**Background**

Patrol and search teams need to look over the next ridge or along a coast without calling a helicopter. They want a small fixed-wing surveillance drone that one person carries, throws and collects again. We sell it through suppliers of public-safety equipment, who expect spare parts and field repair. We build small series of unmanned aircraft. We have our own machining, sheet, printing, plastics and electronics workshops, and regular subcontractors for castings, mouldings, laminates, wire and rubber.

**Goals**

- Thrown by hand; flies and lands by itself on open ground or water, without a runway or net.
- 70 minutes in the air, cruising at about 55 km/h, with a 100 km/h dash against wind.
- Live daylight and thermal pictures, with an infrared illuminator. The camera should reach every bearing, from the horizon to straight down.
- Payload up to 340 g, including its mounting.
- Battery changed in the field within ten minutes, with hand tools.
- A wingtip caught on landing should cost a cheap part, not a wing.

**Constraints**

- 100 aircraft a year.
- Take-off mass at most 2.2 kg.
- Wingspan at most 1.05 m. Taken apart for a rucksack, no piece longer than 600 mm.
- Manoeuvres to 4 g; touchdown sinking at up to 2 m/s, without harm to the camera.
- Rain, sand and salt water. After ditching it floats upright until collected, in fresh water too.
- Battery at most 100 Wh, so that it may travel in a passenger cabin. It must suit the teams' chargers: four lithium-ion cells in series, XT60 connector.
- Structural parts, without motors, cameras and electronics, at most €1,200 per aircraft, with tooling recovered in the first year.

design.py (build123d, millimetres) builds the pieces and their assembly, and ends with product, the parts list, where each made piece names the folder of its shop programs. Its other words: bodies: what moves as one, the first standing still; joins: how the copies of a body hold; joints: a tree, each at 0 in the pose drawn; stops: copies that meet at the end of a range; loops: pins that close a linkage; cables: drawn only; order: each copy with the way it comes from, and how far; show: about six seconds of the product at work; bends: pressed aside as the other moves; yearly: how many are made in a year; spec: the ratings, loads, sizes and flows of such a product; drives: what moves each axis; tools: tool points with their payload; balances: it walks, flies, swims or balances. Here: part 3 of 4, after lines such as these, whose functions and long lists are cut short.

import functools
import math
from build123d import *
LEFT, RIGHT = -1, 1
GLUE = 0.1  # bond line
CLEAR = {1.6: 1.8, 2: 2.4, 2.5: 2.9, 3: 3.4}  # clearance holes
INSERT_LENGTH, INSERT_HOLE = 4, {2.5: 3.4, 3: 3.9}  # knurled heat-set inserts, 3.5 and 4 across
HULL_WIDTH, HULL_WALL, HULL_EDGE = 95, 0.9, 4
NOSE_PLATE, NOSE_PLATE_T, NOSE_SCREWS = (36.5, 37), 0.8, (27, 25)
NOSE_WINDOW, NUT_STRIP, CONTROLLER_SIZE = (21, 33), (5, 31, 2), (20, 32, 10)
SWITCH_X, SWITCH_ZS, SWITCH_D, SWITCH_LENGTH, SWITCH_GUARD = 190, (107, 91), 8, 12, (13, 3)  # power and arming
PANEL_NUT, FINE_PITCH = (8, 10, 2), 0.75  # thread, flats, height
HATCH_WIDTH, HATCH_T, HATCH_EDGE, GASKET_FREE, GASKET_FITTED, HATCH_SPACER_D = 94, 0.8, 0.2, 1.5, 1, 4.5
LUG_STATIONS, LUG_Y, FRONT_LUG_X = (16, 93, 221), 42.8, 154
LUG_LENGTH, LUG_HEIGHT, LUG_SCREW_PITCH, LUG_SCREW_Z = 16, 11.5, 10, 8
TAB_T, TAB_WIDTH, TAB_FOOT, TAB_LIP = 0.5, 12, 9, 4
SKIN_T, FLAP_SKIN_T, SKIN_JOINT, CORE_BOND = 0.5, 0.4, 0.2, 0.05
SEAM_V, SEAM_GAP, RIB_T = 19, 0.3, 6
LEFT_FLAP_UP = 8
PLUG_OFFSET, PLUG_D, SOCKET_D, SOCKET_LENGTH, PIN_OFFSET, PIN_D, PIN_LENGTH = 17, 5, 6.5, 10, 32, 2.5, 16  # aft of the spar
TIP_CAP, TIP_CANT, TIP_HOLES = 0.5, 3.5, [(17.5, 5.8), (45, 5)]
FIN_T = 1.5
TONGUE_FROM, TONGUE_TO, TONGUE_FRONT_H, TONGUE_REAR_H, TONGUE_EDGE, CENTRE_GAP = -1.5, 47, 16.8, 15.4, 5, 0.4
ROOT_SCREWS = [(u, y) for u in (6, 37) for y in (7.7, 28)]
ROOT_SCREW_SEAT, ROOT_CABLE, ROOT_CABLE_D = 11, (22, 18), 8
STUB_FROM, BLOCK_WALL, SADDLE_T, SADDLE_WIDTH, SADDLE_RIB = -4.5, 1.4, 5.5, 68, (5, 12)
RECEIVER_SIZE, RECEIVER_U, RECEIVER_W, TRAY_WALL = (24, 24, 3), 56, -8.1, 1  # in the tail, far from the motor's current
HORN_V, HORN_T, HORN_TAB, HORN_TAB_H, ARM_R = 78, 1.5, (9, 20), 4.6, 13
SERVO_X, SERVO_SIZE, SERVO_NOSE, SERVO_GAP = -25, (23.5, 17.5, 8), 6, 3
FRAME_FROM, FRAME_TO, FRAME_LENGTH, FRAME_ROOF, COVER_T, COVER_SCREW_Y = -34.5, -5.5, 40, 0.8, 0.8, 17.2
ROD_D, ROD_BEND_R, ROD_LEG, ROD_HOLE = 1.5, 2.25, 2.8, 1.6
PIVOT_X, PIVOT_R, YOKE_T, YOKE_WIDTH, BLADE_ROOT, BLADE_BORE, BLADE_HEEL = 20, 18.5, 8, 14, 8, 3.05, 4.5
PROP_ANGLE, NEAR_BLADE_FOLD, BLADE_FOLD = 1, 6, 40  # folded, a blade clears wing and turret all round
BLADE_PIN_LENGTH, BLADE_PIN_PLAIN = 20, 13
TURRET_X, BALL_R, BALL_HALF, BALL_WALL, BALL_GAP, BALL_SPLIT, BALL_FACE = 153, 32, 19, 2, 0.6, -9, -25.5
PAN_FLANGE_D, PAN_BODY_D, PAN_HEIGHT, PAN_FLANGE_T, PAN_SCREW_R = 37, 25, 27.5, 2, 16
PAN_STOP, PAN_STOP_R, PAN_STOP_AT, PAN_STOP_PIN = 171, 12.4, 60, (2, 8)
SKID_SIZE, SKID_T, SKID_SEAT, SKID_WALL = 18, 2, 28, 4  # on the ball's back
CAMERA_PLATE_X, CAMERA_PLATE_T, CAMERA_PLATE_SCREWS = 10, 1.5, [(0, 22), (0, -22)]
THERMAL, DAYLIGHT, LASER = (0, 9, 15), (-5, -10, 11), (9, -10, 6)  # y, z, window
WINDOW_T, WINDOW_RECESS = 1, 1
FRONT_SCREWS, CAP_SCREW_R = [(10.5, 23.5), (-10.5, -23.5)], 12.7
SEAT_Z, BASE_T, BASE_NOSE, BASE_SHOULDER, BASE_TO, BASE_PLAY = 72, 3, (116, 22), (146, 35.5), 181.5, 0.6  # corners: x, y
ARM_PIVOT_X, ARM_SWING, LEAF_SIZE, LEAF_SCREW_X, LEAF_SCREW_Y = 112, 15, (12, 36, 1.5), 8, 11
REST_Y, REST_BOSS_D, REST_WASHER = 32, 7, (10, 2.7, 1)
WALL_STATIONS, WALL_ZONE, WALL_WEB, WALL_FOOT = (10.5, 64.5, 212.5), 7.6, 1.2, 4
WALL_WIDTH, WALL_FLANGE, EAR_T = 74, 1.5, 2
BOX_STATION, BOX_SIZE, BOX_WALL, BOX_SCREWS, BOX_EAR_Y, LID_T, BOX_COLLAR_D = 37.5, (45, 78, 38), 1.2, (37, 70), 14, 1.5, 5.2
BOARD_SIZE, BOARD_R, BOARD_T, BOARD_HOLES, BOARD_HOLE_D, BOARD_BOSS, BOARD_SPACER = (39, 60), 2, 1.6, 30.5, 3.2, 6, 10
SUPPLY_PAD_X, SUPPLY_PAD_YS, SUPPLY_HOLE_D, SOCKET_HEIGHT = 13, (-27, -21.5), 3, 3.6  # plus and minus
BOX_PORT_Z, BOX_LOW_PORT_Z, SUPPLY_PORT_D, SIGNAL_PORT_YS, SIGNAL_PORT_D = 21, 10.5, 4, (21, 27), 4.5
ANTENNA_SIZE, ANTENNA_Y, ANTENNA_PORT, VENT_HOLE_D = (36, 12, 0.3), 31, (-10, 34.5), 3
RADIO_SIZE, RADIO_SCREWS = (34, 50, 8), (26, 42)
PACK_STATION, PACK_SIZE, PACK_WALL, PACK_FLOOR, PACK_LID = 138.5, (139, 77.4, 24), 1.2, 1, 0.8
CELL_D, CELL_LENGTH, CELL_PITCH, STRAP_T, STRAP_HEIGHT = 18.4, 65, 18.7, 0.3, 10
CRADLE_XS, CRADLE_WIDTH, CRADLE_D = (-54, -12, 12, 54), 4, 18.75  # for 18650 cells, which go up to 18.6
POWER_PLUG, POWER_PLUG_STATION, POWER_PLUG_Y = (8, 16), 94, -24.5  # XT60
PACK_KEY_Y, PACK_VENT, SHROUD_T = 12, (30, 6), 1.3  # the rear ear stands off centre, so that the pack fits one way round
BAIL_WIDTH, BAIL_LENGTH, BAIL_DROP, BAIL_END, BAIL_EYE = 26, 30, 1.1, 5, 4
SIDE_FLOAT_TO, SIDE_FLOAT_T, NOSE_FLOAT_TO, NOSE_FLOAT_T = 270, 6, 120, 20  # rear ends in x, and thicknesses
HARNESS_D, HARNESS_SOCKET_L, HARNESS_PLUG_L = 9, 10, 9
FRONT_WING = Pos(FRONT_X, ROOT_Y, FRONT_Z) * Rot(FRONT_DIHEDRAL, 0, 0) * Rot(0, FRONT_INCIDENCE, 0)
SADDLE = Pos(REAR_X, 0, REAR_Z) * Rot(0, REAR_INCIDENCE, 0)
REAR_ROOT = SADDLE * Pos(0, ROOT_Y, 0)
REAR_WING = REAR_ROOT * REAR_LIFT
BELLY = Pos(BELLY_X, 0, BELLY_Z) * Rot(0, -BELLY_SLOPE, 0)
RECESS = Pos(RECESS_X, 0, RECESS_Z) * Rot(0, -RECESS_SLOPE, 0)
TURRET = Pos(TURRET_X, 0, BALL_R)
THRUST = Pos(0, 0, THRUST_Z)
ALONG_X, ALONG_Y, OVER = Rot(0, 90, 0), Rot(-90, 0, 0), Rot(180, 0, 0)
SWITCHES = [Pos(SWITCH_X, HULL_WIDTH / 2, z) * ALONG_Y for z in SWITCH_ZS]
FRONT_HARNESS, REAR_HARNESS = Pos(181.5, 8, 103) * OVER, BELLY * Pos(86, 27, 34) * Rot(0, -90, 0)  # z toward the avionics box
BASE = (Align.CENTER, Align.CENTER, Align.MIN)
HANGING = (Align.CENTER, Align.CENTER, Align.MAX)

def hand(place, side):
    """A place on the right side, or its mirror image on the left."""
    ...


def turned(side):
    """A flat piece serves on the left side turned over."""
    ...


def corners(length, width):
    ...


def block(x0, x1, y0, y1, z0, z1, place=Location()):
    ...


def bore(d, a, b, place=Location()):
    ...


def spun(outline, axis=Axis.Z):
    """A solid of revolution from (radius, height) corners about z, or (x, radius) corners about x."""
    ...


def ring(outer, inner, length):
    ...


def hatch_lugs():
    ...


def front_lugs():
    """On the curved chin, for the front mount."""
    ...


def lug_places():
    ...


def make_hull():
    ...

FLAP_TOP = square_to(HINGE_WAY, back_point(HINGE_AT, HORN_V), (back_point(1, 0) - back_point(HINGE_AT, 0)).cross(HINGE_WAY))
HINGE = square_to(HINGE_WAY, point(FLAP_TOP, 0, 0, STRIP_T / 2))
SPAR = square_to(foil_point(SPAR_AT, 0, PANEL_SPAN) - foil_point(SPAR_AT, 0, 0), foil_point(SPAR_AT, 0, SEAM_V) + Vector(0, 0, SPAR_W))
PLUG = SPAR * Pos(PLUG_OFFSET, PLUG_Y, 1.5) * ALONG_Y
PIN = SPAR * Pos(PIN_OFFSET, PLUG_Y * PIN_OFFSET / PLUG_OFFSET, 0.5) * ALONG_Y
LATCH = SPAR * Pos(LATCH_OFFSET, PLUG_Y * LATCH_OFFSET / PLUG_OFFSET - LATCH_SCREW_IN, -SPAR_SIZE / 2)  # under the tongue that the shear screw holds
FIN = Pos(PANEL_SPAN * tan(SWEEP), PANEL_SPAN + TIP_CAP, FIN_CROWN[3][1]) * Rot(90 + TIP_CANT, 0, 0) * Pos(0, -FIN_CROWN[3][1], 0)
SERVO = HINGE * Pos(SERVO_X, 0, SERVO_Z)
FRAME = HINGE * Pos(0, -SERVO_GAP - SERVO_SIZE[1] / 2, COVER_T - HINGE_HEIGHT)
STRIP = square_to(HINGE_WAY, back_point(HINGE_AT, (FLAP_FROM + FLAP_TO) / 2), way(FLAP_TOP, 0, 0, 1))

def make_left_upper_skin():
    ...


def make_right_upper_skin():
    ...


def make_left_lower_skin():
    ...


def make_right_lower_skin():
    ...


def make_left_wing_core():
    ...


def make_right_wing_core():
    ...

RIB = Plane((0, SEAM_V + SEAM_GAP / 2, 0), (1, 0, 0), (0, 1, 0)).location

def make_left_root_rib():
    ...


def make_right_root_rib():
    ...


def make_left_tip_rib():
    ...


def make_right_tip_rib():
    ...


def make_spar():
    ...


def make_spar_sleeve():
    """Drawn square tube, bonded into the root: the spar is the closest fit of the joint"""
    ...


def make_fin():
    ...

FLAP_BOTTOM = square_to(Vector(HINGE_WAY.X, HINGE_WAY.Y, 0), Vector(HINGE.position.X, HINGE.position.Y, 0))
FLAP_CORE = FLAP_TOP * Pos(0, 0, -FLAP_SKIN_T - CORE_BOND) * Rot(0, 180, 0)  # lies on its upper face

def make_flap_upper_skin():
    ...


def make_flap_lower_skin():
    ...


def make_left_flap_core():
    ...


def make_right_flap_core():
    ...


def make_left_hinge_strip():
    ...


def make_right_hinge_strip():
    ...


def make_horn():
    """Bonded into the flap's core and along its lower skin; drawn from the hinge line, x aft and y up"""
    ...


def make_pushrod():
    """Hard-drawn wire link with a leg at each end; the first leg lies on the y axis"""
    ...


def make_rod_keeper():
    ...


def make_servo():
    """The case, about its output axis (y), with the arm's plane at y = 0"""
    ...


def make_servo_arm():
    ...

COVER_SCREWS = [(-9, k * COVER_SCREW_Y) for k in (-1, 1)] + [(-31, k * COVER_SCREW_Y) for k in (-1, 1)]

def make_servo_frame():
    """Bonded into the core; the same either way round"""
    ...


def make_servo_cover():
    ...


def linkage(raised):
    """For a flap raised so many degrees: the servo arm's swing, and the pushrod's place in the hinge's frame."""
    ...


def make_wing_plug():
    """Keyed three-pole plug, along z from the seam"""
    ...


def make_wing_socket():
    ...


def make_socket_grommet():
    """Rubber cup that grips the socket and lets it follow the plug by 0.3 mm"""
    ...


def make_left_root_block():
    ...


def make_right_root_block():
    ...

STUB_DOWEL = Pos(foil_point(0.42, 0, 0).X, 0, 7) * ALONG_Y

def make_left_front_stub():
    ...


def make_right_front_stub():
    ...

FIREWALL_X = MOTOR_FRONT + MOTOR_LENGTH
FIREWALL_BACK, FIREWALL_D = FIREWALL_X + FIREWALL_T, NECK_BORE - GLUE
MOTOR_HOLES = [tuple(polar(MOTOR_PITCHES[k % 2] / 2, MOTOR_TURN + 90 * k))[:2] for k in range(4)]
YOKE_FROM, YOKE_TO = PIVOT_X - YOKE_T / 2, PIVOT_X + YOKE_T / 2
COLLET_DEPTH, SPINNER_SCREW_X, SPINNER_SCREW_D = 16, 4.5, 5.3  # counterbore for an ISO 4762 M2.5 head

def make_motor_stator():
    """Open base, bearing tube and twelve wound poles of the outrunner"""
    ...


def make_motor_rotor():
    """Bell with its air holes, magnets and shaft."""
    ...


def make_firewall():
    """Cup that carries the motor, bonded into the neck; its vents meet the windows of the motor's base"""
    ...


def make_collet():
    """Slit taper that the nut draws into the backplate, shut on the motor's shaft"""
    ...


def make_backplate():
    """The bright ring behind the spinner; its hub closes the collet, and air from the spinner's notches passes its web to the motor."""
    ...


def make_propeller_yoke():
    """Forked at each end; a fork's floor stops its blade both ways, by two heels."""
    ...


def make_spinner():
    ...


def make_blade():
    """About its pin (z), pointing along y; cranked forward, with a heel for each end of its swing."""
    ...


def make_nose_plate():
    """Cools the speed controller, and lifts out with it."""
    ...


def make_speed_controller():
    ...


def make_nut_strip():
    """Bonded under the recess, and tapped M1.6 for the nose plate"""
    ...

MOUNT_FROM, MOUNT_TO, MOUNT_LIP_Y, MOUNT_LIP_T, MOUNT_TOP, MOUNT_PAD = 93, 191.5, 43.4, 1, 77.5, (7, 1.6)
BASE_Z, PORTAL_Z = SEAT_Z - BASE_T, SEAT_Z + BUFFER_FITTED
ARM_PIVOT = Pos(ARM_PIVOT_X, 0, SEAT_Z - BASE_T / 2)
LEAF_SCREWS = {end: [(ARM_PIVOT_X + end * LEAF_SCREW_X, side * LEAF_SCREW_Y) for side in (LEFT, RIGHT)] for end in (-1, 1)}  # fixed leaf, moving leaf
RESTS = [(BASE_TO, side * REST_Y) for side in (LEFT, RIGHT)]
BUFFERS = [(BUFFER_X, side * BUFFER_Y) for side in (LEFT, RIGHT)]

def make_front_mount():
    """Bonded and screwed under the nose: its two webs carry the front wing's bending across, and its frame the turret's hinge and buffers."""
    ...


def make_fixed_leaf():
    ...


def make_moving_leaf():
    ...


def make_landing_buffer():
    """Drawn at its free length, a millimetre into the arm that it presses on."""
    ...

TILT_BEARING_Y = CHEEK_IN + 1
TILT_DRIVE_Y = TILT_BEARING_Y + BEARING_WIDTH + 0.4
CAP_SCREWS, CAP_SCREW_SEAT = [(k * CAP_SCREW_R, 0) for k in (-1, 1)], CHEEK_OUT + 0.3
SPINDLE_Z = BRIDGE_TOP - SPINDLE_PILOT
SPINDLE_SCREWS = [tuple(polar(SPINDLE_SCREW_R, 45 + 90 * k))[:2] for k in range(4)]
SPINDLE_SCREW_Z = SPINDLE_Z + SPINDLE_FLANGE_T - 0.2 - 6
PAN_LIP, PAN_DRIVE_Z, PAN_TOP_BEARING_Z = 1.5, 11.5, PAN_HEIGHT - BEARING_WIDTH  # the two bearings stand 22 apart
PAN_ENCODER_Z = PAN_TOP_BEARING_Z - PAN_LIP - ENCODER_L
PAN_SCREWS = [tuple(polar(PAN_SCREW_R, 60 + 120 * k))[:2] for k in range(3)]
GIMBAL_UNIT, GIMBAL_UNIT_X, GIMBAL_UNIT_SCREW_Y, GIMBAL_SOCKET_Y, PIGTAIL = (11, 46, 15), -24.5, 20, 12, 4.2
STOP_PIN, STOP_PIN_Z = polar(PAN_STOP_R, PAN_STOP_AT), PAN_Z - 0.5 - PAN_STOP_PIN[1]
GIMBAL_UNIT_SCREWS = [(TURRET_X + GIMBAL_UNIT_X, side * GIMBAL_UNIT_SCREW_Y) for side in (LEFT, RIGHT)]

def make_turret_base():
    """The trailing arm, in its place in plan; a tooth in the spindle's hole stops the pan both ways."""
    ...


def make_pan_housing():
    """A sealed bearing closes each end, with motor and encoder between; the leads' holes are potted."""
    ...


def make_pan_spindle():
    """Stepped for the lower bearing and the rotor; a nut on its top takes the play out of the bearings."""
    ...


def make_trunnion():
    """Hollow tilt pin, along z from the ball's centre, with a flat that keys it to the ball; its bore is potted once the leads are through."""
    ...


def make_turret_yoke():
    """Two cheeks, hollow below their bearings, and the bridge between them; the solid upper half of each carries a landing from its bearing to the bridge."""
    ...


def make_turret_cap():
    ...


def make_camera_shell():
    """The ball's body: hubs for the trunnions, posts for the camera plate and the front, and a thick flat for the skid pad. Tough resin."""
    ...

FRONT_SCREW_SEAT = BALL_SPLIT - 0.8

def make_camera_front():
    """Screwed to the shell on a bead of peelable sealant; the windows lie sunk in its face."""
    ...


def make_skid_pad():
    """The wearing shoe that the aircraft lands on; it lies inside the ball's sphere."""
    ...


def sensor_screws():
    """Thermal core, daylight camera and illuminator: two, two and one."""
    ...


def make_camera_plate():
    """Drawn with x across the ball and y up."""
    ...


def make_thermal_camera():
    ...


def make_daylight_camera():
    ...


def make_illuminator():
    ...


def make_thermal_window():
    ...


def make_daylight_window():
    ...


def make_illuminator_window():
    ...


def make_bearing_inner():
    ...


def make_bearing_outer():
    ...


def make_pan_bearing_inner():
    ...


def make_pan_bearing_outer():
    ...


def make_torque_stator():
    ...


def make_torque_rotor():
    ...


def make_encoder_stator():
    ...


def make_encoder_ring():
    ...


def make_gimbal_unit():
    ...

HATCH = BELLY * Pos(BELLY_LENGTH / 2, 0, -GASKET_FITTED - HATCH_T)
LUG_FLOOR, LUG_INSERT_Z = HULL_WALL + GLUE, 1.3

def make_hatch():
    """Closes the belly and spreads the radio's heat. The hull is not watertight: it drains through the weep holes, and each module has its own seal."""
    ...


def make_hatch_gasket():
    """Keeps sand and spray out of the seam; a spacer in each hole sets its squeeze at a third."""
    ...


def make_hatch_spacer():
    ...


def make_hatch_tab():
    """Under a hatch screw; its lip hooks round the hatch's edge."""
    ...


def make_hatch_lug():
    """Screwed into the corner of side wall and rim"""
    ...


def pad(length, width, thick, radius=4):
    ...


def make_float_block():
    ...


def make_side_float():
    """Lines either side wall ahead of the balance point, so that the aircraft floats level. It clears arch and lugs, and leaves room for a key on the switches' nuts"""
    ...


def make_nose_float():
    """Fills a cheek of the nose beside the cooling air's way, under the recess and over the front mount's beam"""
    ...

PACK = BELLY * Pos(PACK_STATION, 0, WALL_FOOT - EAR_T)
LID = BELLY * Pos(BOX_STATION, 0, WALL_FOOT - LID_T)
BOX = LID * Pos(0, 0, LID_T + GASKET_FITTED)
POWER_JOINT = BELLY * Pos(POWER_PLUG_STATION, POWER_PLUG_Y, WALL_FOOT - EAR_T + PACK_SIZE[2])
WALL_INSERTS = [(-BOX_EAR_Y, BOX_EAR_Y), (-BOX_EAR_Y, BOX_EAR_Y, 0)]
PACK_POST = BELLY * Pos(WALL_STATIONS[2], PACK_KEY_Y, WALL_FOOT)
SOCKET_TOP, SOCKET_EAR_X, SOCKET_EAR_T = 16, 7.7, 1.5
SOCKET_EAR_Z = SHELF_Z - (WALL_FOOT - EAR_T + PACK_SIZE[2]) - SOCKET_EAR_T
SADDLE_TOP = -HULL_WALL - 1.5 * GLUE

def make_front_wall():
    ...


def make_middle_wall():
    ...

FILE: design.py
def make_rear_saddle():
    """Bonded under the rebate, where its eight screws place it while the glue sets: two ribs carry the root blocks' bending across, a post holds the battery and a tray the receiver."""
    post, rib, tray = SADDLE.inverse() * PACK_POST, ROOT_SCREWS[-1][0], RECEIVER_SIZE[1] / 2 + GLUE + TRAY_WALL
    screws = [(u, side * y) for u, y in ROOT_SCREWS for side in (LEFT, RIGHT)]
    with BuildPart() as part:
        add(block(-WALL_ZONE / 2, WALL_ZONE / 2, -4, 4, 0, 30, post))
        add(block(WALL_ZONE / 2 - WALL_WEB, WALL_ZONE / 2, -9, 9, 6, 30, post))
        split(bisect_by=Plane.XY.offset(SADDLE_TOP), keep=Keep.BOTTOM)
        with BuildSketch(Plane.XY.offset(SADDLE_TOP)):
            with Locations((TONGUE_FROM - 2, 0)):
                RectangleRounded(TONGUE_TO - TONGUE_FROM - 1, SADDLE_WIDTH, 3, align=(Align.MIN, Align.CENTER))
        extrude(amount=-WALL_FLANGE)
        with BuildSketch(Plane.XY.offset(SADDLE_TOP)):
            with Locations(*screws):
                Circle(3.8)
        extrude(amount=-SADDLE_T)
        with BuildSketch(Plane.XY.offset(SADDLE_TOP)):
            with Locations(*[(u, 0) for u in sorted({u for u, y in ROOT_SCREWS})]):
                Rectangle(SADDLE_RIB[0], SADDLE_WIDTH - 6)
            with Locations((0, PACK_KEY_Y)):
                Rectangle(ROOT_SCREWS[0][0], SADDLE_RIB[0], align=(Align.MIN, Align.CENTER))  # braces the post
        extrude(amount=-SADDLE_RIB[1])
        add([block(rib, RECEIVER_U + 8, -tray, tray, RECEIVER_W - TRAY_WALL, RECEIVER_W), block(rib, RECEIVER_U - 4, -tray, tray, RECEIVER_W, SADDLE_TOP)])
        with BuildSketch(Plane.XY.offset(RECEIVER_W)):
            with Locations((RECEIVER_U, 0)):
                Rectangle(*(size + 2 * GLUE for size in RECEIVER_SIZE[:2]))
        extrude(amount=-RECEIVER_W, mode=Mode.SUBTRACT)
        add([bore(INSERT_HOLE[2.5], (*p, 0), (*p, SADDLE_TOP - SADDLE_T)) for p in screws], mode=Mode.SUBTRACT)
        add([bore(ROOT_CABLE_D, (ROOT_CABLE[0], k * ROOT_CABLE[1], 0), (ROOT_CABLE[0], k * ROOT_CABLE[1], -9)) for k in (-1, 1)], mode=Mode.SUBTRACT)
        add(bore(INSERT_HOLE[3], (0, 0, 0), (0, 0, 6), post), mode=Mode.SUBTRACT)
    return part.part


# ---------------------------------------------------------------- avionics box

AUTOPILOT_Z = BOX_SIZE[2] - BOX_WALL - BOARD_BOSS  # the boards hang parts downward
POWER_BOARD_Z = AUTOPILOT_Z - BOARD_T - BOARD_SPACER
LID_EARS = [(s - BOX_STATION, y) for s in WALL_STATIONS[:2] for y in (-BOX_EAR_Y, BOX_EAR_Y)]
BOX_RIM, BOX_COLUMN = 2.7, 8.4
# End, y, z and diameter of each port; they lie in line with the walls' slots, and are potted once the leads are through
BOX_PORTS = [*((end, y, BOX_PORT_Z, SUPPLY_PORT_D) for end in (-1, 1) for y in SUPPLY_PAD_YS), *((end, y, BOX_PORT_Z, SIGNAL_PORT_D) for end in (-1, 1) for y in SIGNAL_PORT_YS),
             *((-1, y, BOX_LOW_PORT_Z, SIGNAL_PORT_D) for y in SIGNAL_PORT_YS)]


def box_outline(wall):
    """The box's wall in plan, with its four screw columns."""
    with BuildSketch() as outline:
        RectangleRounded(*BOX_SIZE[:2], 4)
        RectangleRounded(BOX_SIZE[0] - 2 * wall, BOX_SIZE[1] - 2 * wall, 4 - wall, mode=Mode.SUBTRACT)
        with Locations(*corners(BOX_SIZE[0] - BOX_COLUMN, BOX_SIZE[1] - BOX_COLUMN)):
            RectangleRounded(BOX_COLUMN, BOX_COLUMN, 4)
    return outline.sketch


def make_avionics_box():
    length, width, height = BOX_SIZE
    with BuildPart() as part:
        extrude(box_outline(BOX_WALL), amount=height)
        extrude(box_outline(BOX_RIM), amount=2)
        with BuildSketch(Plane.XY.offset(height)):
            RectangleRounded(length, width, 4)
        extrude(amount=-BOX_WALL)
        with Locations(*[(*p, AUTOPILOT_Z) for p in corners(BOARD_HOLES, BOARD_HOLES)]):
            Cylinder(3.7, BOARD_BOSS, align=BASE)
            Cylinder(INSERT_HOLE[3] / 2, BOARD_BOSS - 0.2, align=BASE, mode=Mode.SUBTRACT)
        with Locations(*[(*p, -GASKET_FITTED) for p in corners(*BOX_SCREWS)]):  # collars set the gasket's squeeze
            Cylinder(BOX_COLLAR_D / 2, GASKET_FITTED, align=BASE)
            Cylinder(INSERT_HOLE[2.5] / 2, INSERT_LENGTH + 2, align=BASE, mode=Mode.SUBTRACT)
        add([bore(d, (end * (length / 2 - 2), y, z), (end * length, y, z)) for end, y, z, d in BOX_PORTS], mode=Mode.SUBTRACT)
        with Locations((0, 0, height)):  # closed by the membrane
            Hole(VENT_HOLE_D / 2, BOX_WALL)
        with Locations(*[(ANTENNA_PORT[0], side * ANTENNA_PORT[1], height) for side in (LEFT, RIGHT)]):  # potted, under the antennas
            Hole(1, BOX_WALL)
    return part.part


def make_box_gasket():
    """Closed-cell sponge, squeezed by a third; it runs round the screws."""
    with BuildPart() as part:
        extrude(box_outline(BOX_RIM), amount=GASKET_FREE)
        with Locations(*[(*p, GASKET_FREE) for p in corners(*BOX_SCREWS)]):
            Hole(BOX_COLLAR_D / 2 + GLUE, GASKET_FREE)
    return part.part


def make_box_lid():
    """Heat spreader of the radio, with the ears that hold the box."""
    with BuildPart() as part:
        with BuildSketch():
            RectangleRounded(*BOX_SIZE[:2], 4)
            with Locations((0, -BOX_EAR_Y), (0, BOX_EAR_Y)):
                RectangleRounded(WALL_STATIONS[1] - WALL_STATIONS[0] + WALL_ZONE, 10, 3)
            for places, d in ((LID_EARS, CLEAR[3]), (corners(*BOX_SCREWS), CLEAR[2.5]), (corners(*RADIO_SCREWS), CLEAR[2])):
                with Locations(*places):
                    Circle(d / 2, mode=Mode.SUBTRACT)
        extrude(amount=LID_T)
    return part.part


def make_thermal_pad():
    return pad(20, 34, 4, 2)


def make_board():
    with BuildPart() as part:
        with BuildSketch():
            RectangleRounded(*BOARD_SIZE, BOARD_R)
            with Locations(*corners(BOARD_HOLES, BOARD_HOLES)):
                Circle(BOARD_HOLE_D / 2, mode=Mode.SUBTRACT)
        extrude(amount=BOARD_T)
    return part.part


def make_autopilot_board():
    return make_board()


def make_power_board():
    with BuildPart() as part:
        add(make_board())
        with Locations(*[(k * SUPPLY_PAD_X, -y, BOARD_T) for k in (-1, 1) for y in SUPPLY_PAD_YS]):
            Hole(SUPPLY_HOLE_D / 2, BOARD_T)
    return part.part


def make_board_spacer():
    return ring(5, BOARD_HOLE_D, BOARD_SPACER)


def make_radio():
    with BuildPart() as part:
        add(pad(*RADIO_SIZE, 2))
        with Locations(*corners(*RADIO_SCREWS)):
            Cylinder(1, 4.5, align=BASE, mode=Mode.SUBTRACT)
    return part.part


def make_satellite_receiver():
    with BuildPart() as part:
        add([pad(*RECEIVER_SIZE, 1.5), pad(18, 18, 7, 1)])
    return part.part


def make_vent():
    return spun([(0, 0), (5, 0), (5, 0.4), (0, 0.4)])


def make_antenna():
    return pad(*ANTENNA_SIZE, 1)


def make_switch():
    """The button lies sunk in its guard ring, clear of a gripping hand."""
    guard, high = SWITCH_GUARD[0] / 2, SWITCH_GUARD[1]
    return spun([(0, -SWITCH_LENGTH), (SWITCH_D / 2, -SWITCH_LENGTH), (SWITCH_D / 2, 0), (guard, 0), (guard - 0.7, high), (guard - 1.5, high), (3.2, 1.2), (2.8, 2), (0, 2)])


def harness_key(play):
    with BuildSketch() as key:
        Circle(3.2 + play)
        with Locations((2.6 + play, 0)):
            Rectangle(3, 8, align=(Align.MIN, Align.CENTER), mode=Mode.SUBTRACT)
    return key.sketch


def make_harness_socket():
    """Along -z from the mating face."""
    with BuildPart() as part:
        Cylinder(HARNESS_D / 2, HARNESS_SOCKET_L, align=HANGING)
        extrude(harness_key(0.05), amount=-5.5, mode=Mode.SUBTRACT)
    return part.part


def make_harness_plug():
    with BuildPart() as part:
        Cylinder(HARNESS_D / 2, HARNESS_PLUG_L, align=BASE)
        extrude(harness_key(0), amount=-5)
    return part.part


# ---------------------------------------------------------------- battery, 4S2P

PACK_TOP = PACK_SIZE[2] - PACK_LID
CELL_Z = PACK_FLOOR + CRADLE_D / 2 + 0.02
CELL_YS = [(k - 1.5) * CELL_PITCH for k in range(4)]
STRAP_XS = [k * (CELL_LENGTH + STRAP_T) for k in (-1, 0, 1)]
PACK_EARS = [(s - PACK_STATION, y) for s, y in zip(WALL_STATIONS[1:], (0, PACK_KEY_Y))]
PACK_PLUG = Pos(POWER_PLUG_STATION - PACK_STATION, POWER_PLUG_Y)
BAIL = PACK_PLUG * Pos(0, 0, -BAIL_DROP)  # straight under the plug, so that the pack comes out square
GUARD_SIZE, GUARD_X, GUARD_Z = (34, 70, 2.4), -50, CELL_Z + CELL_D / 2 + GLUE
STRAP_FOOT = GUARD_Z - STRAP_HEIGHT - 5


def plug_outline(margin, place=Location()):
    """XT60: two corners are cut off, as a key."""
    with BuildSketch(Plane(place)) as outline:
        Rectangle(POWER_PLUG[0] + 2 * margin, POWER_PLUG[1] + 2 * margin)
        chamfer(outline.vertices().sort_by(Axis.Y)[-2:], 2.2 + 0.6 * margin)
    return outline.sketch


def make_battery_case():
    length, width, _ = PACK_SIZE
    with BuildPart() as part:
        add(pad(length, width, PACK_TOP, 2))
        with BuildSketch():
            for x, y in PACK_EARS:
                with Locations((x - math.copysign(2, x), y)):
                    RectangleRounded(WALL_ZONE + 4, 12, 2)
            with Locations(PACK_EARS[0]):
                Circle(CLEAR[3] / 2, mode=Mode.SUBTRACT)
            with Locations(PACK_EARS[1]):
                SlotOverall(CLEAR[3] + 1, CLEAR[3], mode=Mode.SUBTRACT)
        extrude(amount=EAR_T)
        for side in (LEFT, RIGHT):  # eyes for the bail
            inner, outer = side * (BAIL_WIDTH / 2 - ROD_BEND_R - BAIL_EYE), side * (BAIL_WIDTH / 2 - ROD_BEND_R)
            add(block(-3, 3, *sorted((inner, outer)), -1.75, BAIL_DROP, BAIL))
            add(bore(ROD_D + 0.3, (0, inner, 0), (0, outer, 0), BAIL), mode=Mode.SUBTRACT)
        with BuildSketch(Plane.XY.offset(PACK_FLOOR)):
            RectangleRounded(length - 2 * PACK_WALL, width - 2 * PACK_WALL, 0.8)
        extrude(amount=PACK_TOP, mode=Mode.SUBTRACT)
        add([block(x - CRADLE_WIDTH / 2, x + CRADLE_WIDTH / 2, PACK_WALL - width / 2, width / 2 - PACK_WALL, PACK_FLOOR, CELL_Z - 3) for x in CRADLE_XS])
        add([bore(CRADLE_D, (-60, y, CELL_Z), (60, y, CELL_Z)) for y in CELL_YS], mode=Mode.SUBTRACT)
    return part.part


def make_battery_lid():
    """The membrane over its hole evens the pressure, and bursts if a cell vents."""
    with BuildPart() as part:
        add(pad(*PACK_SIZE[:2], PACK_LID, 2))
        extrude(plug_outline(GLUE, PACK_PLUG), amount=PACK_LID, mode=Mode.SUBTRACT)
        with Locations((PACK_VENT[0], 0, PACK_LID)):
            Hole(PACK_VENT[1] / 2, PACK_LID)
    return part.part


def make_battery_bail():
    """Hard-drawn wire, about its two ends (y); the hatch holds it flat."""
    half, straight = BAIL_WIDTH / 2, BAIL_LENGTH - BAIL_WIDTH / 2
    with BuildPart() as part:
        with BuildLine() as path:
            for side in (LEFT, RIGHT):
                FilletPolyline((0, side * (half - ROD_BEND_R - BAIL_END)), (0, side * half), (straight, side * half), radius=ROD_BEND_R)
            ThreePointArc((straight, -half), (BAIL_LENGTH, 0), (straight, half))
        with BuildSketch(Plane.XZ.offset(half - ROD_BEND_R - BAIL_END)):
            Circle(ROD_D / 2)
        sweep(path=path.wire())
    return part.part


def make_plug_gasket():
    """Closed-cell sponge round the plug, which the socket's shroud squeezes by a third."""
    with BuildPart() as part:
        extrude(plug_outline(SHROUD_T + 1), amount=GASKET_FREE)
        extrude(plug_outline(0), amount=GASKET_FREE, mode=Mode.SUBTRACT)
    return part.part


def make_cell():
    r = CELL_D / 2
    return spun([(0, 0), (r - 0.4, 0), (r, 0.5), (r, CELL_LENGTH - 1.7), (r - 0.4, CELL_LENGTH - 1.2), (3.3, CELL_LENGTH - 1.2), (3.3, CELL_LENGTH), (0, CELL_LENGTH)])

def strap(cells):
    with BuildPart() as part:
        with BuildSketch():
            RectangleRounded((cells - 1) * CELL_PITCH + 10, GUARD_Z - STRAP_FOOT, 1.5, align=(Align.CENTER, Align.MIN))
        extrude(amount=STRAP_T)
    return part.part


def make_cell_strap():
    return strap(2)


def make_bridge_strap():
    return strap(4)


def make_protection_module():
    return pad(*GUARD_SIZE, 1)


def make_battery_plug():
    with BuildPart() as part:
        extrude(plug_outline(0), amount=7)
        extrude(plug_outline(0), amount=GUARD_Z + GUARD_SIZE[2] - PACK_SIZE[2])
        extrude(plug_outline(-0.8, Pos(0, 0, 0.5)), amount=7, mode=Mode.SUBTRACT)
    return part.part


def make_battery_socket():
    with BuildPart() as part:
        extrude(plug_outline(SHROUD_T, Pos(0, 0, GASKET_FITTED)), amount=7.2)
        extrude(plug_outline(0.05), amount=7.05, mode=Mode.SUBTRACT)
        extrude(plug_outline(-0.85, Pos(0, 0, 0.6)), amount=7)
        extrude(plug_outline(0, Pos(0, 0, 7.05)), amount=SOCKET_TOP - 7.05)
        with BuildSketch(Plane.XY.offset(SOCKET_EAR_Z)):
            with Locations((SOCKET_EAR_X / 2, 0)):
                SlotCenterToCenter(SOCKET_EAR_X, 6)
            with Locations((SOCKET_EAR_X, 0)):
                Circle(CLEAR[2] / 2, mode=Mode.SUBTRACT)
        extrude(amount=SOCKET_EAR_T)
    return part.part


# ---------------------------------------------------------------- fasteners

def screw(d, length, head, key=0.0, depth=1.0):
    """Bearing face at z = 0, shank toward -z; head: its outline; key: the socket across flats, or a cross recess."""
    top = head[-1][1]
    with BuildPart() as part:
        add(spun([(0, -length), (0.38 * d, -length), (d / 2, 0.12 * d - length), *head, (0, top)]))
        with BuildSketch(Plane.XY.offset(top)):
            if key:
                RegularPolygon(key / 2, 6, major_radius=False)
            else:
                Rectangle(d, d / 5)
                Rectangle(d / 5, d)
        extrude(amount=-depth, mode=Mode.SUBTRACT)
    return part.part


def cap_screw(d, length):
    r, key = {2.5: (2.25, 2), 3: (2.75, 2.5)}[d]
    return screw(d, length, [(d / 2, 0), (r, 0), (r, 0.9 * d), (r - 0.2, d)], key, d / 2)


def button_screw(d, length):
    r, high, key = {2.5: (2.35, 1.4, 1.5), 3: (2.85, 1.65, 2)}[d]
    return screw(d, length, [(d / 2, 0), (r, 0), (r, 0.15 * high), (0.91 * r, 0.4 * high), (0.4 * r, high)], key)


def pan_screw(d, length):
    return screw(d, length, [(d / 2, 0), (d, 0), (d, 0.36 * d), (0.6 * d, 0.8 * d)], 0, d / 2.5)


def make_tapping_screw():
    with BuildPart() as part:
        add(screw(2.2, 6.5, [(1.1, 0), (2.1, 0), (2.1, 1.06), (1.4, 1.83)]))
        add(spun([(0.2, -6.5), (2, -6.5), (2, -4.74), (1.1, -4.74)]), mode=Mode.SUBTRACT)
    return part.part


def nut(d, flats, high):
    with BuildPart() as part:
        with BuildSketch():
            RegularPolygon(flats / 2, 6, major_radius=False)
            Circle(d / 2, mode=Mode.SUBTRACT)
        extrude(amount=high)
        edge = flats * 0.06
        add(spun([(0, 0), (flats / 2, 0), (flats * 0.58, edge), (flats * 0.58, high - edge), (flats / 2, high), (0, high)]), mode=Mode.INTERSECT)
    return part.part


def make_lock_nut():
    with BuildPart() as part:
        add([nut(3, 5.5, 2.4), spun([(1.5, 2.4), (2.6, 2.4), (2.2, 4), (1.5, 4)])])
    return part.part


def insert(d):
    return spun([(d / 2, 0), (d / 2 + 0.5, 0), (d / 2 + 0.5, -INSERT_LENGTH), (d / 2, -INSERT_LENGTH)])


def dowel(d, length):
    r, edge = d / 2, d / 10
    return spun([(0, 0), (r - edge, 0), (r, edge), (r, length - edge), (r - edge, length), (0, length)])


# ---------------------------------------------------------------- assembly

WINGS = [("left front", FRONT_WING, LEFT), ("right front", FRONT_WING, RIGHT), ("left rear", REAR_WING, LEFT), ("right rear", REAR_WING, RIGHT)]
RAISED = {LEFT: LEFT_FLAP_UP, RIGHT: 0}
FLAP_RANGE = {"front": (-20, 20), "rear": (-25, 30)}  # trailing edge up is positive
PROP = THRUST * Rot(PROP_ANGLE, 0, 0)
FORKS = [PROP * Rot(turn, 0, 0) * Pos(PIVOT_X, PIVOT_R, 0) for turn in (180, 0)]
FOLDS = (NEAR_BLADE_FOLD, 0)
BASE_PLATE = Pos(0, 0, BASE_Z)
PAN = Pos(TURRET_X, 0, SEAT_Z)
TURRET_HARNESS = PAN * Pos(GIMBAL_UNIT_X, GIMBAL_SOCKET_Y, GIMBAL_UNIT[2])
CHEEKS = [TURRET * Rot(-90 * side, 0, 0) for side in (LEFT, RIGHT)]  # z outboard
SENSORS = TURRET * Plane((CAMERA_PLATE_X, 0, 0), (0, 1, 0), (1, 0, 0)).location
FLOAT = Pos(340, 0, 104.7) * Rot(0, 5, 0)
SIDE_FLOAT_Y = HULL_WIDTH / 2 - HULL_WALL - GLUE  # outer faces
NOSE_FLOAT_Y = SIDE_FLOAT_Y - SIDE_FLOAT_T - GLUE


def fixed(place=Location(), flat=False, sides=(LEFT, RIGHT), wings=WINGS):
    """A place of the right panel on each of the four panels; flat pieces are turned over on the left."""
    return [hand(wing * place, side) * (turned(side) if flat else Location()) for _, wing, side in wings if side in sides]


def on_flap(place, flat=False, sides=(LEFT, RIGHT)):
    return [hand(wing * HINGE * Rot(0, -RAISED[side], 0) * HINGE.inverse() * place, side) * (turned(side) if flat else Location()) for _, wing, side in WINGS if side in sides]


def on_rod(place, flat=False):
    return [hand(wing * HINGE * linkage(RAISED[side])[1] * place, side) * (turned(side) if flat else Location()) for _, wing, side in WINGS]


def upright(y, thick):
    """A flat piece in the hull's side view, on the left and on the right, with its outer face at y."""
    return [Plane.XZ.offset(distance).location for distance in (y - thick, -y)]


def servo_arms():
    return [hand(wing * SERVO * Rot(0, -linkage(RAISED[side])[0], 0), side) * Rot(0, 0, 180 * (side == LEFT)) for _, wing, side in WINGS]


if __name__ == "__main__":
    spar, fin, servo, servo_arm, servo_frame, servo_cover = make_spar(), make_fin(), make_servo(), make_servo_arm(), make_servo_frame(), make_servo_cover()
    left_upper, right_upper, left_lower, right_lower = make_left_upper_skin(), make_right_upper_skin(), make_left_lower_skin(), make_right_lower_skin()
    left_core, right_core, left_flap_core, right_flap_core = make_left_wing_core(), make_right_wing_core(), make_left_flap_core(), make_right_flap_core()
    left_rib, right_rib, left_tip, right_tip = make_left_root_rib(), make_right_root_rib(), make_left_tip_rib(), make_right_tip_rib()
    flap_upper, flap_lower, left_strip, right_strip = make_flap_upper_skin(), make_flap_lower_skin(), make_left_hinge_strip(), make_right_hinge_strip()
    horn, pushrod, keeper, wing_plug, wing_socket = make_horn(), make_pushrod(), make_rod_keeper(), make_wing_plug(), make_wing_socket()
    lug, tab, antenna, blade, cell, cell_strap = make_hatch_lug(), make_hatch_tab(), make_antenna(), make_blade(), make_cell(), make_cell_strap()
    inner_ring, outer_ring, stator, rotor, reader, magnet = make_bearing_inner(), make_bearing_outer(), make_torque_stator(), make_torque_rotor(), make_encoder_stator(), make_encoder_ring()
    trunnion, cap, spacer, lock_nut, tapping = make_trunnion(), make_turret_cap(), make_board_spacer(), make_lock_nut(), make_tapping_screw()
    small_insert, large_insert, pin, short_dowel = insert(2.5), insert(3), dowel(PIN_D, PIN_LENGTH), dowel(PIN_D, 10)
    m16x4, m2x4, m25x6, m25x8, m25x16, m3x6, m3x18 = pan_screw(1.6, 4), pan_screw(2, 4), button_screw(2.5, 6), button_screw(2.5, 8), cap_screw(2.5, 16), button_screw(3, 6), cap_screw(3, 18)
    nut_strip, hatch_spacer, harness_socket, harness_plug = make_nut_strip(), make_hatch_spacer(), make_harness_socket(), make_harness_plug()
    sleeve, grommet, buffer, washer, switch, panel_nut, vent = make_spar_sleeve(), make_socket_grommet(), make_landing_buffer(), ring(*REST_WASHER), make_switch(), nut(*PANEL_NUT), make_vent()
    m2x5, m2x6, m25x5, cap_m25x5, cap_m3x6, blade_pin = pan_screw(2, 5), pan_screw(2, 6), button_screw(2.5, 5), cap_screw(2.5, 5), cap_screw(3, 6), cap_screw(3, BLADE_PIN_LENGTH)
    side_float, nose_float = make_side_float(), make_nose_float()
    sunk_m2x6 = screw(2, 6, [(1, -1.24), (2.24, 0)], 1.3)
    bearing_places = [PAN * Pos(0, 0, PAN_TOP_BEARING_Z)] + [c * Pos(0, 0, TILT_BEARING_Y) for c in CHEEKS]
    motor_places = [PAN * Pos(0, 0, PAN_DRIVE_Z), CHEEKS[1] * Pos(0, 0, TILT_DRIVE_Y)]
    encoder_places = [PAN * Pos(0, 0, PAN_ENCODER_Z), CHEEKS[0] * Pos(0, 0, TILT_DRIVE_Y)]
    root_screws = [SADDLE * Pos(u, side * y, 0) for side in (LEFT, RIGHT) for u, y in ROOT_SCREWS]
    cell_places = [PACK * Pos(x + (STRAP_T / 2 if y < 0 else STRAP_T / 2 + CELL_LENGTH), y, CELL_Z) * Rot(0, 90 if y < 0 else -90, 0) for x in STRAP_XS[:2] for y in CELL_YS]
    on_strap = lambda x, y: PACK * Plane((x - STRAP_T / 2, y, STRAP_FOOT), (0, 1, 0), (1, 0, 0)).location
    module_seats = [BELLY * Pos(WALL_STATIONS[k], y, WALL_FOOT) * OVER for k in (0, 1) for y in WALL_INSERTS[k]] + [PACK_POST * OVER]

    assembly = Compound(children=[
        Location() * make_hull(),  # Hull-1
        Location() * make_front_mount(),  # Front mount-1
        fixed(wings=WINGS[:1])[0] * make_left_front_stub(),  # Left front stub-1
        FRONT_WING * make_right_front_stub(),  # Right front stub-1
        *[p * short_dowel for p in fixed(STUB_DOWEL * Pos(0, 0, -4.9), wings=WINGS[:2])],  # Stub dowel
        hand(REAR_ROOT, LEFT) * make_left_root_block(),  # Left root block-1
        REAR_ROOT * make_right_root_block(),  # Right root block-1
        SADDLE * make_rear_saddle(),  # Rear saddle-1
        *[p * Pos(0, 0, SADDLE_TOP) * small_insert for p in root_screws],  # Saddle insert
        *[p * Pos(0, 0, ROOT_SCREW_SEAT) * m25x16 for p in root_screws],  # Root screw
        *[p * sleeve for p in fixed(SPAR, flat=True)],  # Spar sleeve
        *[p * grommet for p in fixed(PLUG)],  # Socket grommet
        *[p * wing_socket for p in fixed(PLUG)],  # Wing socket
        *[p * small_insert for p in fixed(LATCH * OVER)],  # Rib insert
        *[p * cap_m25x5 for p in fixed(LATCH * OVER)],  # Shear screw
        *[p * left_upper for p in fixed(sides=[LEFT])],  # Left upper skin
        *[p * right_upper for p in fixed(sides=[RIGHT])],  # Right upper skin
        *[p * left_lower for p in fixed(sides=[LEFT])],  # Left lower skin
        *[p * right_lower for p in fixed(sides=[RIGHT])],  # Right lower skin
        *[p * left_core for p in fixed(sides=[LEFT])],  # Left wing core
        *[p * right_core for p in fixed(sides=[RIGHT])],  # Right wing core
        *[p * left_rib for p in fixed(RIB, sides=[LEFT])],  # Left root rib
        *[p * right_rib for p in fixed(RIB, sides=[RIGHT])],  # Right root rib
        *[p * left_tip for p in fixed(FIN, sides=[LEFT])],  # Left tip rib
        *[p * right_tip for p in fixed(FIN, sides=[RIGHT])],  # Right tip rib
        *[p * small_insert for hole in TIP_HOLES for p in fixed(FIN * Pos(*hole) * OVER)],  # Tip insert
        *[p * spar for p in fixed(SPAR, flat=True)],  # Spar
        *[p * pin for p in fixed(PIN * Pos(0, 0, RIB_T - PIN_LENGTH))],  # Locating pin
        *[p * wing_plug for p in fixed(PLUG)],  # Wing plug
        *[p * servo_frame for p in fixed(FRAME)],  # Servo frame
        *[p * servo for p in fixed(SERVO, flat=True)],  # Servo
        *[p * servo_arm for p in servo_arms()],  # Servo arm
        *[p * servo_cover for p in fixed(FRAME * Pos(0, 0, -COVER_T / 2), flat=True)],  # Servo cover
        *[p * tapping for hole in COVER_SCREWS for p in fixed(FRAME * Pos(*hole, -COVER_T) * OVER)],  # Cover screw
        *[p * flap_upper for p in on_flap(FLAP_TOP * Pos(0, 0, -FLAP_SKIN_T / 2), flat=True)],  # Flap upper skin
        *[p * flap_lower for p in on_flap(FLAP_BOTTOM * Pos(0, 0, FLAP_SKIN_T / 2), flat=True)],  # Flap lower skin
        *[p * left_flap_core for p in on_flap(FLAP_CORE, sides=[LEFT])],  # Left flap core
        *[p * right_flap_core for p in on_flap(FLAP_CORE, sides=[RIGHT])],  # Right flap core
        *[p * horn for p in on_flap(HINGE * Rot(90, 0, 0), flat=True)],  # Horn
        *[p * left_strip for p in fixed(STRIP, sides=[LEFT])],  # Left hinge strip
        *[p * right_strip for p in fixed(STRIP, sides=[RIGHT])],  # Right hinge strip
        *[p * pushrod for p in on_rod(Location(), flat=True)],  # Pushrod
        *[p * keeper for x in (0, -SERVO_X) for p in on_rod(Pos(x, -HORN_T / 2 - 0.15, 0) * Rot(90, 0, 0))],  # Rod keeper
        *[p * fin for p in fixed(FIN * Pos(0, 0, -FIN_T / 2), flat=True, wings=WINGS[2:])],  # Fin
        *[p * m25x6 for hole in TIP_HOLES for p in fixed(FIN * Pos(*hole, -FIN_T) * OVER, wings=WINGS[2:])],  # Fin screw
        THRUST * make_firewall(),  # Firewall-1
        THRUST * make_motor_stator(),  # Motor stator-1
        PROP * make_motor_rotor(),  # Motor rotor-1
        *[THRUST * Pos(FIREWALL_BACK, y, z) * ALONG_X * cap_m3x6 for y, z in MOTOR_HOLES],  # Motor screw
        PROP * make_collet(),  # Collet-1
        PROP * make_backplate(),  # Backplate-1
        PROP * make_propeller_yoke(),  # Propeller yoke-1
        PROP * Pos(YOKE_FROM, 0, 0) * Rot(0, -90, 0) * nut(8, 13, 6.8),  # Propeller nut-1
        PROP * make_spinner(),  # Spinner-1
        PROP * Pos(SPINNER_SCREW_X, 0, 0) * Rot(0, -90, 0) * cap_screw(2.5, 12),  # Spinner screw-1
        *[fork * Rot(0, 0, -fold) * blade for fork, fold in zip(FORKS, FOLDS)],  # Blade
        *[PROP * Pos(PIVOT_X, side * PIVOT_R, YOKE_WIDTH / 2) * blade_pin for side in (LEFT, RIGHT)],  # Blade pin
        *[PROP * Pos(PIVOT_X, side * PIVOT_R, -YOKE_WIDTH / 2) * OVER * lock_nut for side in (LEFT, RIGHT)],  # Blade nut
        *[RECESS * Pos(k * NOSE_SCREWS[0] / 2, 0, -HULL_WALL - GLUE - NUT_STRIP[2]) * nut_strip for k in (-1, 1)],  # Nut strip
        RECESS * make_nose_plate(),  # Nose plate-1
        RECESS * make_speed_controller(),  # Speed controller-1
        *[RECESS * Pos(*p, NOSE_PLATE_T) * m16x4 for p in corners(*NOSE_SCREWS)],  # Nose screw
        *[Pos(*p, z) * OVER * small_insert for places, z in ((RESTS, BASE_Z), (LEAF_SCREWS[-1], SEAT_Z + LEAF_SIZE[2])) for p in places],  # Mount insert
        *[p * Pos(0, 0, -MOUNT_PAD[1]) * OVER * m25x6 for p in front_lugs()],  # Mount screw
        *[Pos(*p, PORTAL_Z) * buffer for p in BUFFERS],  # Landing buffer
        *[Pos(*p, BASE_Z) * OVER * washer for p in RESTS],  # Rest washer
        *[Pos(*p, z) * OVER * m25x6 for places, z in ((RESTS, BASE_Z - REST_WASHER[2]), (LEAF_SCREWS[-1], SEAT_Z)) for p in places],  # Turret screw
        ARM_PIVOT * Rot(0, 180, 0) * make_fixed_leaf(),  # Fixed leaf-1
        ARM_PIVOT * make_moving_leaf(),  # Moving leaf-1
        *[Pos(*p, BASE_Z - LEAF_SIZE[2]) * OVER * m25x5 for p in LEAF_SCREWS[1]],  # Leaf screw
        BASE_PLATE * make_turret_base(),  # Turret base-1
        PAN * make_pan_housing(),  # Pan housing-1
        *[PAN * Pos(*p, PAN_FLANGE_T) * m2x5 for p in PAN_SCREWS],  # Housing screw
        PAN * Pos(GIMBAL_UNIT_X, 0, 0) * make_gimbal_unit(),  # Payload processor-1
        *[BASE_PLATE * Pos(*p) * OVER * m2x6 for p in GIMBAL_UNIT_SCREWS],  # Processor screw
        PAN * make_pan_bearing_outer(),  # Pan bearing outer ring-1
        PAN * make_pan_bearing_inner(),  # Pan bearing inner ring-1
        *[p * outer_ring for p in bearing_places],  # Bearing outer ring
        *[p * inner_ring for p in bearing_places],  # Bearing inner ring
        *[p * stator for p in motor_places],  # Turret stator
        *[p * rotor for p in motor_places],  # Turret rotor
        *[p * reader for p in encoder_places],  # Encoder reader
        *[p * magnet for p in encoder_places],  # Encoder ring
        TURRET * Pos(0, 0, SPINDLE_Z) * make_pan_spindle(),  # Pan spindle-1
        PAN * Pos(0, 0, PAN_HEIGHT) * panel_nut,  # Spindle nut-1
        TURRET * make_turret_yoke(),  # Turret yoke-1
        TURRET * Pos(STOP_PIN.X, STOP_PIN.Y, STOP_PIN_Z) * dowel(*PAN_STOP_PIN),  # Stop pin-1
        *[TURRET * Pos(*p, SPINDLE_SCREW_Z) * OVER * sunk_m2x6 for p in SPINDLE_SCREWS],  # Spindle screw
        *[p * cap for p in CHEEKS],  # Turret cap
        *[c * Pos(*p, CAP_SCREW_SEAT) * tapping for c in CHEEKS for p in CAP_SCREWS],  # Cap screw
        *[p * trunnion for p in CHEEKS],  # Trunnion
        TURRET * make_camera_shell(),  # Camera shell-1
        TURRET * make_camera_front(),  # Camera front-1
        *[TURRET * Pos(FRONT_SCREW_SEAT, *p) * Rot(0, -90, 0) * tapping for p in FRONT_SCREWS],  # Front screw
        TURRET * Pos(SKID_SEAT, 0, 0) * ALONG_X * make_skid_pad(),  # Skid pad-1
        SENSORS * make_camera_plate(),  # Camera plate-1
        *[SENSORS * Pos(*p) * OVER * tapping for p in CAMERA_PLATE_SCREWS],  # Camera plate screw
        *[SENSORS * Pos(*p, CAMERA_PLATE_T) * m16x4 for p in sensor_screws()],  # Sensor screw
        SENSORS * Pos(*THERMAL[:2]) * make_thermal_camera(),  # Thermal camera-1
        SENSORS * Pos(*DAYLIGHT[:2]) * make_daylight_camera(),  # Daylight camera-1
        SENSORS * Pos(*LASER[:2]) * make_illuminator(),  # Illuminator-1
        SENSORS * Pos(*THERMAL[:2], BALL_FACE + WINDOW_RECESS - CAMERA_PLATE_X) * make_thermal_window(),  # Thermal window-1
        SENSORS * Pos(*DAYLIGHT[:2], BALL_FACE + WINDOW_RECESS - CAMERA_PLATE_X) * make_daylight_window(),  # Daylight window-1
        SENSORS * Pos(*LASER[:2], BALL_FACE + WINDOW_RECESS - CAMERA_PLATE_X) * make_illuminator_window(),  # Illuminator window-1
        BELLY * make_front_wall(),  # Front wall-1
        BELLY * make_middle_wall(),  # Middle wall-1
        *[p * large_insert for p in module_seats],  # Bay insert
        FLOAT * make_float_block(),  # Float block-1
        *[p * side_float for p in upright(SIDE_FLOAT_Y, SIDE_FLOAT_T)],  # Side float
        *[p * nose_float for p in upright(NOSE_FLOAT_Y, NOSE_FLOAT_T)],  # Nose float
        *[BOX * Pos(0, side * ANTENNA_Y, BOX_SIZE[2]) * antenna for side in (LEFT, RIGHT)],  # Antenna
        SWITCHES[0] * switch,  # Power switch-1
        SWITCHES[1] * switch,  # Arming switch-1
        *[p * Pos(0, 0, -HULL_WALL - GLUE) * OVER * panel_nut for p in SWITCHES],  # Switch nut
        *[p * harness_socket for p in (FRONT_HARNESS, REAR_HARNESS, TURRET_HARNESS)],  # Harness socket
        *[p * harness_plug for p in (FRONT_HARNESS, REAR_HARNESS, TURRET_HARNESS)],  # Harness plug
        BOX * make_avionics_box(),  # Avionics box-1
        *[BOX * Pos(*p, -GASKET_FITTED) * OVER * small_insert for p in corners(*BOX_SCREWS)],  # Box insert
        *[BOX * Pos(*p, AUTOPILOT_Z) * OVER * large_insert for p in corners(BOARD_HOLES, BOARD_HOLES)],  # Board insert
        BOX * Pos(0, 0, AUTOPILOT_Z) * OVER * make_autopilot_board(),  # Autopilot board-1
        BOX * Pos(0, 0, POWER_BOARD_Z) * OVER * make_power_board(),  # Power board-1
        *[BOX * Pos(*p, POWER_BOARD_Z) * spacer for p in corners(BOARD_HOLES, BOARD_HOLES)],  # Board spacer
        *[BOX * Pos(*p, POWER_BOARD_Z - BOARD_T) * OVER * m3x18 for p in corners(BOARD_HOLES, BOARD_HOLES)],  # Board screw
        SADDLE * Pos(RECEIVER_U, 0, RECEIVER_W) * make_satellite_receiver(),  # Satellite receiver-1
        *[p * vent for p in (BOX * Pos(0, 0, BOX_SIZE[2]), PACK * Pos(PACK_VENT[0], 0, PACK_SIZE[2]))],  # Vent
        LID * make_box_lid(),  # Box lid-1
        LID * Pos(0, 0, LID_T) * make_box_gasket(),  # Box gasket-1
        LID * Pos(0, 0, LID_T) * make_radio(),  # Radio-1
        LID * OVER * make_thermal_pad(),  # Thermal pad-1
        *[LID * Pos(*p) * OVER * m2x4 for p in corners(*RADIO_SCREWS)],  # Radio screw
        *[LID * Pos(*p) * OVER * m25x6 for p in corners(*BOX_SCREWS)],  # Lid screw
        *[LID * Pos(*p) * OVER * m3x6 for p in LID_EARS],  # Box screw
        PACK * make_battery_case(),  # Battery case-1
        PACK * Pos(0, 0, PACK_TOP) * make_battery_lid(),  # Battery lid-1
        *[p * cell for p in cell_places],  # Cell
        *[on_strap(x, side * CELL_PITCH) * cell_strap for x in STRAP_XS[:2] for side in (LEFT, RIGHT)],  # Cell strap
        on_strap(STRAP_XS[2], 0) * make_bridge_strap(),  # Bridge strap-1
        PACK * Pos(GUARD_X, 0, GUARD_Z) * make_protection_module(),  # Protection module-1
        POWER_JOINT * make_battery_plug(),  # Battery plug-1
        POWER_JOINT * make_plug_gasket(),  # Plug gasket-1
        PACK * BAIL * make_battery_bail(),  # Battery bail-1
        POWER_JOINT * make_battery_socket(),  # Battery socket-1
        POWER_JOINT * Pos(SOCKET_EAR_X, 0, SOCKET_EAR_Z) * OVER * tapping,  # Socket screw-1
        *[PACK * Pos(*p) * OVER * m3x6 for p in PACK_EARS],  # Battery screw
        *[p * lug for p in lug_places()],  # Hatch lug
        *[p * Pos(0, 0, LUG_INSERT_Z) * OVER * small_insert for p in lug_places()],  # Lug insert
        *[p * Pos(k * LUG_SCREW_PITCH / 2, HULL_WIDTH / 2 - LUG_Y, LUG_SCREW_Z) * ALONG_Y * tapping for p in lug_places() for k in (-1, 1)],  # Lug screw
        HATCH * make_hatch(),  # Hatch-1
        HATCH * Pos(0, 0, HATCH_T) * make_hatch_gasket(),  # Hatch gasket-1
        *[p * OVER * hatch_spacer for p in hatch_lugs()],  # Hatch spacer
        *[p * Pos(0, 0, -GASKET_FITTED - HATCH_T - TAB_T) * tab for p in hatch_lugs()],  # Hatch tab
        *[p * Pos(0, 0, -GASKET_FITTED - HATCH_T - TAB_T) * OVER * m25x8 for p in hatch_lugs()],  # Hatch screw
    ])


# ---------------------------------------------------------------- product

GREY, BLACK, STEEL = "#c4c6c8 paint", "#17181a plastic", "stainless steel"
DOWN, UP, AHEAD = [0, 0, -1], [0, 0, 1], [-1, 0, 0]


def copies(name, count, first=1):
    return [f"{name}-{k}" for k in range(first, first + count)]


def xyz(v):
    return [round(c, 4) for c in v]


def put(names, direction=None, travel=30, **more):
    step = {"put": [names] if isinstance(names, str) else list(names), **more}
    return {**step, "from": xyz(direction), "travel": travel} if direction is not None else step


def made(material, finish, *names, **more):
    return {n: {"folder": n.lower().replace(" ", "_"), "material": material, "finish": finish, **more} for n in names}

def bought(name, *names, **more):
    return {n: {"bought": name, **more} for n in names}


def tapped(d, pitch, holes):
    return [{"male": False, "d": d, "pitch": pitch, "from": list(a), "to": list(b)} for a, b in holes]


MOTOR = "brushless outrunner motor 35 x 36, 700 rpm/V, 14.8 V 35 A 520 W, vented, with index sensor, sealed stainless bearings, coated windings"
SERVO_UNIT = "waterproof digital wing servo 8 mm, 5 V 1 A, metal gears 300:1, 0.28 N m, magnetic sensor, with arm and plug-in lead"
TORQUE_MOTOR = "frameless brushless torque motor 20 x 5, 12 V 0.8 A, potted windings"
ENCODER = "hollow-shaft magnetic encoder 20 x 3, 14 bit, 5 V, potted"
SWITCH_THREAD = [{"male": True, "d": SWITCH_D, "pitch": FINE_PITCH, "from": [0, 0, 0], "to": [0, 0, -SWITCH_LENGTH / 2]}]
pieces = {
    **made("PC", GREY, "Hull", "Left upper skin", "Right upper skin", "Left lower skin", "Right lower skin", "Flap upper skin", "Flap lower skin", "Servo cover"),
    **made("phenolic laminate", GREY, "Fin"),
    **made("foam", "#e6e2d6 plastic", "Left wing core", "Right wing core", "Float block"),
    **made("foam", "#3a3b3d plastic", "Left flap core", "Right flap core", "Hatch gasket", "Box gasket", "Plug gasket"),
    **made("ASA", GREY, "Left front stub", "Right front stub", "Left root block", "Right root block", "Left tip rib", "Right tip rib"),
    **made("ASA", BLACK, "Front mount", "Rear saddle", "Left root rib", "Right root rib", "Servo frame", "Front wall", "Middle wall", "Hatch lug"),
    **made("ASA", "#45494e paint", "Avionics box", "Battery case"),
    **made("ASA", "#17181a paint", "Turret yoke"),
    **made("resin", "#17181a paint", "Turret cap", "Camera shell", "Camera front"),
    **made("fabric", "#e9c583 fabric", "Left hinge strip", "Right hinge strip", flexible=True),
    **made("phenolic laminate", BLACK, "Horn"),
    **made("acetal (POM)", BLACK, "Spinner"),
    **made("PC", "#45494e plastic", "Battery lid"),
    **made("PC", BLACK, "Skid pad"),
    **made("aluminium 6061-T6", "aluminium", "Firewall", "Collet", "Backplate", "Propeller yoke", "Pan housing", "Pan spindle", "Trunnion"),
    **made("aluminium 5052-H32", "aluminium", "Box lid", "Camera plate", "Nut strip"),
    **made("aluminium 5052-H32", "#1c1c1e anodised aluminium", "Hatch"),
    **made("aluminium 6061-T6", "#1c1c1e anodised aluminium", "Turret base"),
    **made("aluminium 5052-H32", GREY, "Nose plate"),
    **made("stainless steel 316", STEEL, "Pushrod", "Hatch tab", "Battery bail"),
    **made("steel DC01", "steel", "Cell strap", "Bridge strap"),
    **made("silicone", "#8e9296 rubber", "Thermal pad"),
    **made("FR4", "green", "Autopilot board", "Power board"),
    **made("foam", "#e6e2d6 plastic", "Side float", "Nose float"),
    **bought("pultruded carbon-fibre tube 6 x 6, bore 4, cut to length", "Spar", finish="#202022 plastic", material="carbon fibre", grams=15),
    **bought("drawn square aluminium tube 7 x 7 x 0.45, anodised, cut to length", "Spar sleeve", finish="aluminium", material="aluminium", grams=1.1),
    **bought("chloroprene rubber cup grommet 6.5 x 8 x 9", "Socket grommet", finish="black rubber", material="rubber CR", grams=0.2),
    **bought("stainless butt hinge 36 x 24 x 1.5, pin 3", "Fixed leaf", "Moving leaf", finish=STEEL, material="stainless steel 316", grams=7),
    **bought("cellular polyurethane buffer 18 x 28, 200 N at 60 %", "Landing buffer", finish="#d9b25a rubber", material="foam", grams=2.5),
    **bought("stainless wide washer 10 x 2.7 x 1", "Rest washer", finish=STEEL, material="stainless steel 316", grams=0.6),
    **bought(SERVO_UNIT, "Servo", finish="#7c1f24 anodised aluminium", material="aluminium", grams=8.4),
    **bought(SERVO_UNIT, "Servo arm", finish=BLACK, material="PA6-GF30", grams=0.6),
    **bought("push-on retaining clip for 1.5 mm rod", "Rod keeper", finish=BLACK, material="PA6", grams=0.05),
    **bought("sealed keyed plug, 3 poles, 5 V 3 A", "Wing plug", finish=BLACK, material="PA6", grams=0.5),
    **bought("sealed keyed socket, 3 poles, 5 V 3 A", "Wing socket", finish=BLACK, material="PA6", grams=0.6),
    **bought(MOTOR, "Motor stator", finish="#55585c anodised aluminium", material="aluminium", grams=60, threads=tapped(3, 0.5, [((FIREWALL_X, y, z), (FIREWALL_X - 5, y, z)) for y, z in MOTOR_HOLES])),
    **bought(MOTOR, "Motor rotor", finish="#1d1b17 paint", material="steel", grams=42),
    **bought("folding propeller blade 12 x 11, carbon-filled nylon, 8 mm root", "Blade", finish="#333436 plastic", material="PA6-GF30", grams=6.5),
    **bought("potted brushless speed controller 14.8 V 50 A, current limit 32 A, with propeller parking brake, and sealed sockets for supply, phases, index and throttle", "Speed controller", finish=BLACK, material="aluminium", grams=18),
